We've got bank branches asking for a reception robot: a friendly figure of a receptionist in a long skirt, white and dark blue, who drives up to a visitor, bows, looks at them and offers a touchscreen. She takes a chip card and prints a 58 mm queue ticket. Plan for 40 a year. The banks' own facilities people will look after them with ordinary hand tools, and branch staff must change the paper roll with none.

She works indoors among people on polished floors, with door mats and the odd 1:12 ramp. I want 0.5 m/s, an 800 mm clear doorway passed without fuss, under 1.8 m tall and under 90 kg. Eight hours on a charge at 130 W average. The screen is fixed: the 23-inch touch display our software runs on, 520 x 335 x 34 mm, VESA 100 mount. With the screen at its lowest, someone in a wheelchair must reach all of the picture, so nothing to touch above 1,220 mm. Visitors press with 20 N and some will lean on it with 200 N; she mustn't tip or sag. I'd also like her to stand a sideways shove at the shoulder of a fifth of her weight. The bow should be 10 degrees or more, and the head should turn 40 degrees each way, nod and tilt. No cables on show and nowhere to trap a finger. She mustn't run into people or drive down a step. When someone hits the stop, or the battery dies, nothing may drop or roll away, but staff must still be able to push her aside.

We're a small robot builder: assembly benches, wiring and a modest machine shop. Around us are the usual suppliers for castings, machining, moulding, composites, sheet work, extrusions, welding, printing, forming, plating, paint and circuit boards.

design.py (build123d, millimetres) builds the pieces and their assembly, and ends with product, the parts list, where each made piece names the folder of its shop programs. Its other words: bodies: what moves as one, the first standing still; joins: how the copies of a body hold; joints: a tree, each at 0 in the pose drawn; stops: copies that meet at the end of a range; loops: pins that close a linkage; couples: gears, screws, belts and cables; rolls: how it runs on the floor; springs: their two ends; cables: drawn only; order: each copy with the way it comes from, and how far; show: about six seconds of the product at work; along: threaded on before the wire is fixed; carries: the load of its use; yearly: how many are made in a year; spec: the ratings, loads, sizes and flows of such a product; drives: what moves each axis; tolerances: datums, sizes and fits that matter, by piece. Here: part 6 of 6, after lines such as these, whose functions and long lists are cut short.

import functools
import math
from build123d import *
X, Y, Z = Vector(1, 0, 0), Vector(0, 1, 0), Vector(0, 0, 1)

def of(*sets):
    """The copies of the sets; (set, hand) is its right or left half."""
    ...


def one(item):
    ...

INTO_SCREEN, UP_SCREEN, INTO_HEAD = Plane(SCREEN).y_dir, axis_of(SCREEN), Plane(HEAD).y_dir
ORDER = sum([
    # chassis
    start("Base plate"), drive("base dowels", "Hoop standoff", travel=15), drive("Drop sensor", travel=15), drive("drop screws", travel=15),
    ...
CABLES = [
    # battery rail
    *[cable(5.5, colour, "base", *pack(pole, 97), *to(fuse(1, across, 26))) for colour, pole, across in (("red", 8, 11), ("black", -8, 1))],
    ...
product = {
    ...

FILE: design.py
    # Power leads are thin-wall vehicle cable: 5.5 across is one core of 6 mm2, 4.5 one of 4; 7 is two cores of 2.5, 6 of 1.5, 5 of 0.75 and 4 of 0.5 mm2.
    # Battery rail, 21 to 29.4 V: a red and a black core of 6 mm2 from the pack to the fuse block. Its 30 A fuse feeds the contactors (4 mm2); its 10 A fuse the main switch,
    #   and so converter 1 and the control converter, 8 A at most (1.5 mm2); its 15 A fuse guards the orange lead, on which the socket charges the pack at 12 A (2.5 mm2);
    #   its 2 A fuse feeds the reserve battery and, through it, the brake switch (0.5 mm2). The pack's gauge tells charge and temperature to the base controller on a blue lead: at 20% the robot asks
    #   for its charger, and at 10% it parks and shuts the computer down.
    # Drive rail, 21 to 29.4 V, 28 A at the peak: through two 40 A contactors in series, which are open while the main switch is off, and the inrush limiter
    #   between them, to the drive fuse block (4 mm2), and from there on a 10 A fuse and a red lead of 1.5 mm2 each to both wheel drivers (7.6 A), the joint driver (6 A) and converter 2 (7.6 A).
    # 24 V rail, control converter, 1 A: the safety relay, both contactors' coils and the drivers' enable inputs.
    # 12 V rail, converter 1, 12.5 A: base and upper controller, with the floor sensors and the lights, 0.7 A, and the computer, 3.8 A, whose powered ports feed the touch display 2.5 A,
    #   face display 0.5 A, printer 2 A and amplifier 2 A on grey leads. Its 5 V ports feed depth sensor and camera; the card reader hangs on the display's hub.
    # Servo rail, converter 2, 12 V, 12.5 A: a red lead of 1.5 mm2 to the servo hub, and from there a 5 A fuse and a blue lead of 0.5 mm2 to each servo, 4 A at stall.
    #   Their encoders answer on the same leads, through the hub, to the upper controller's servo socket.
    # 5 V, 0.5 A, made on each controller: its processor, its joint encoder and, on the base controller, the eight sonars and three drop sensors on green leads.
    # Wheel motors, 3.8 A, 7.6 A at the peak: each on its 10 A wheel driver by a thick black lead. Each brake (24 V, 0.3 A) is on that driver's brake output and
    #   each encoder on its encoder input, by thin black leads. Blue leads from the base controller command the drivers and bring back their currents.
    # Floor sensors: on the upper controller's bus socket, by a green lead through the left arm. From under the screen they see the whole width of the path, and
    #   what stands on it, from the skirt to 0.85 m ahead of the bumper. They find a step 0.6 m before the front castors; the stop from 0.55 m/s takes 0.3 m,
    #   with 0.2 s of delay. Without their answer it doesn't drive. Backward, and within 0.6 m of anything seen, it drives at 0.12 m/s and stops in 9 mm; between door jambs it may do 0.3 m/s.
    #   The contact edges guard the hem only: the screen stands 89 mm ahead of them. So it drives only upright with the screen lowered, halts 0.15 m before
    #   the bezel would touch, and holds the wheels to 4 N m each, a push of 90 N; a wheel that stalls at that current stops it.
    # Waist and tilt actuators, 3 A each: the two 5 A channels of the joint driver, by black leads; their end switches are built in. The waist encoder
    #   is on the base controller and the shoulder encoder on the upper controller, by blue leads. The base controller reads both currents, and takes a move back
    #   when a current leaves its band or an encoder lags. It keeps the body upright while the screen is offered. There is no fan.
    # Stop button (two channels), both bumpers, and in series the openers of the charging socket and the brake switch: yellow leads to the safety relay, whose
    #   outputs hold one contactor each and, on a yellow lead from driver to driver, the enable inputs. Both mirror contacts return in the coil lead: if one has welded,
    #   the relay won't close again. A stop cuts the drive and servo rails: the wheel brakes close, waist and screen rest on their screws, the head on its balance spring,
    #   and the computer stays on. After power-up, the stop button, the charger or the brake switch, only the reset button, on twin wires, brings the drives back. The base controller
    #   reads which bumper is pressed, and through an optocoupler can have the relay mute that edge alone for two seconds while it creeps away.
    # Brake switch: turned by its key, it feeds both drivers' brake release inputs from the battery rail, or from the reserve battery when that rail is dead, on thin black leads, whatever the main switch and
    #   the stop button say, and keeps the drives off, so that staff can roll the robot away. The leads' plugs and ties are left out
    "cables": CABLES,
    "order": ORDER,
    "carries": [{"on": of("Touch display"), "newtons": 20, "way": INTO_SCREEN}],  # a visitor's hand
    "show": [
        {"move": {"roll": 450, "neck pan": -35}, "seconds": 1.4},
        {"move": {"neck pan": 15, "neck roll": 10}, "seconds": 0.9},
        {"move": {"neck pan": 0, "neck roll": 0, "waist bow": 15, "neck nod": 20}, "seconds": 1.1},
        {"move": {"waist bow": 0, "neck nod": -6}, "seconds": 1.1},
        {"move": {"screen tilt": 22}, "seconds": 1.5},
        {"light": True, "seconds": 0.3},
        {"move": {"neck nod": 0, "neck roll": -8, "screen tilt": 8}, "seconds": 1},
    ],
    "spec": {"size": [None, None, 1635], "grams": 75000, "volts": 25.9, "watts": 130, "run_hours": 8,
             "loads": [{"on": one("Screen carrier"), "newtons": 200, "way": -Z}],
             "mates": [[one("Screen carrier"), "VESA 100"]]},
}
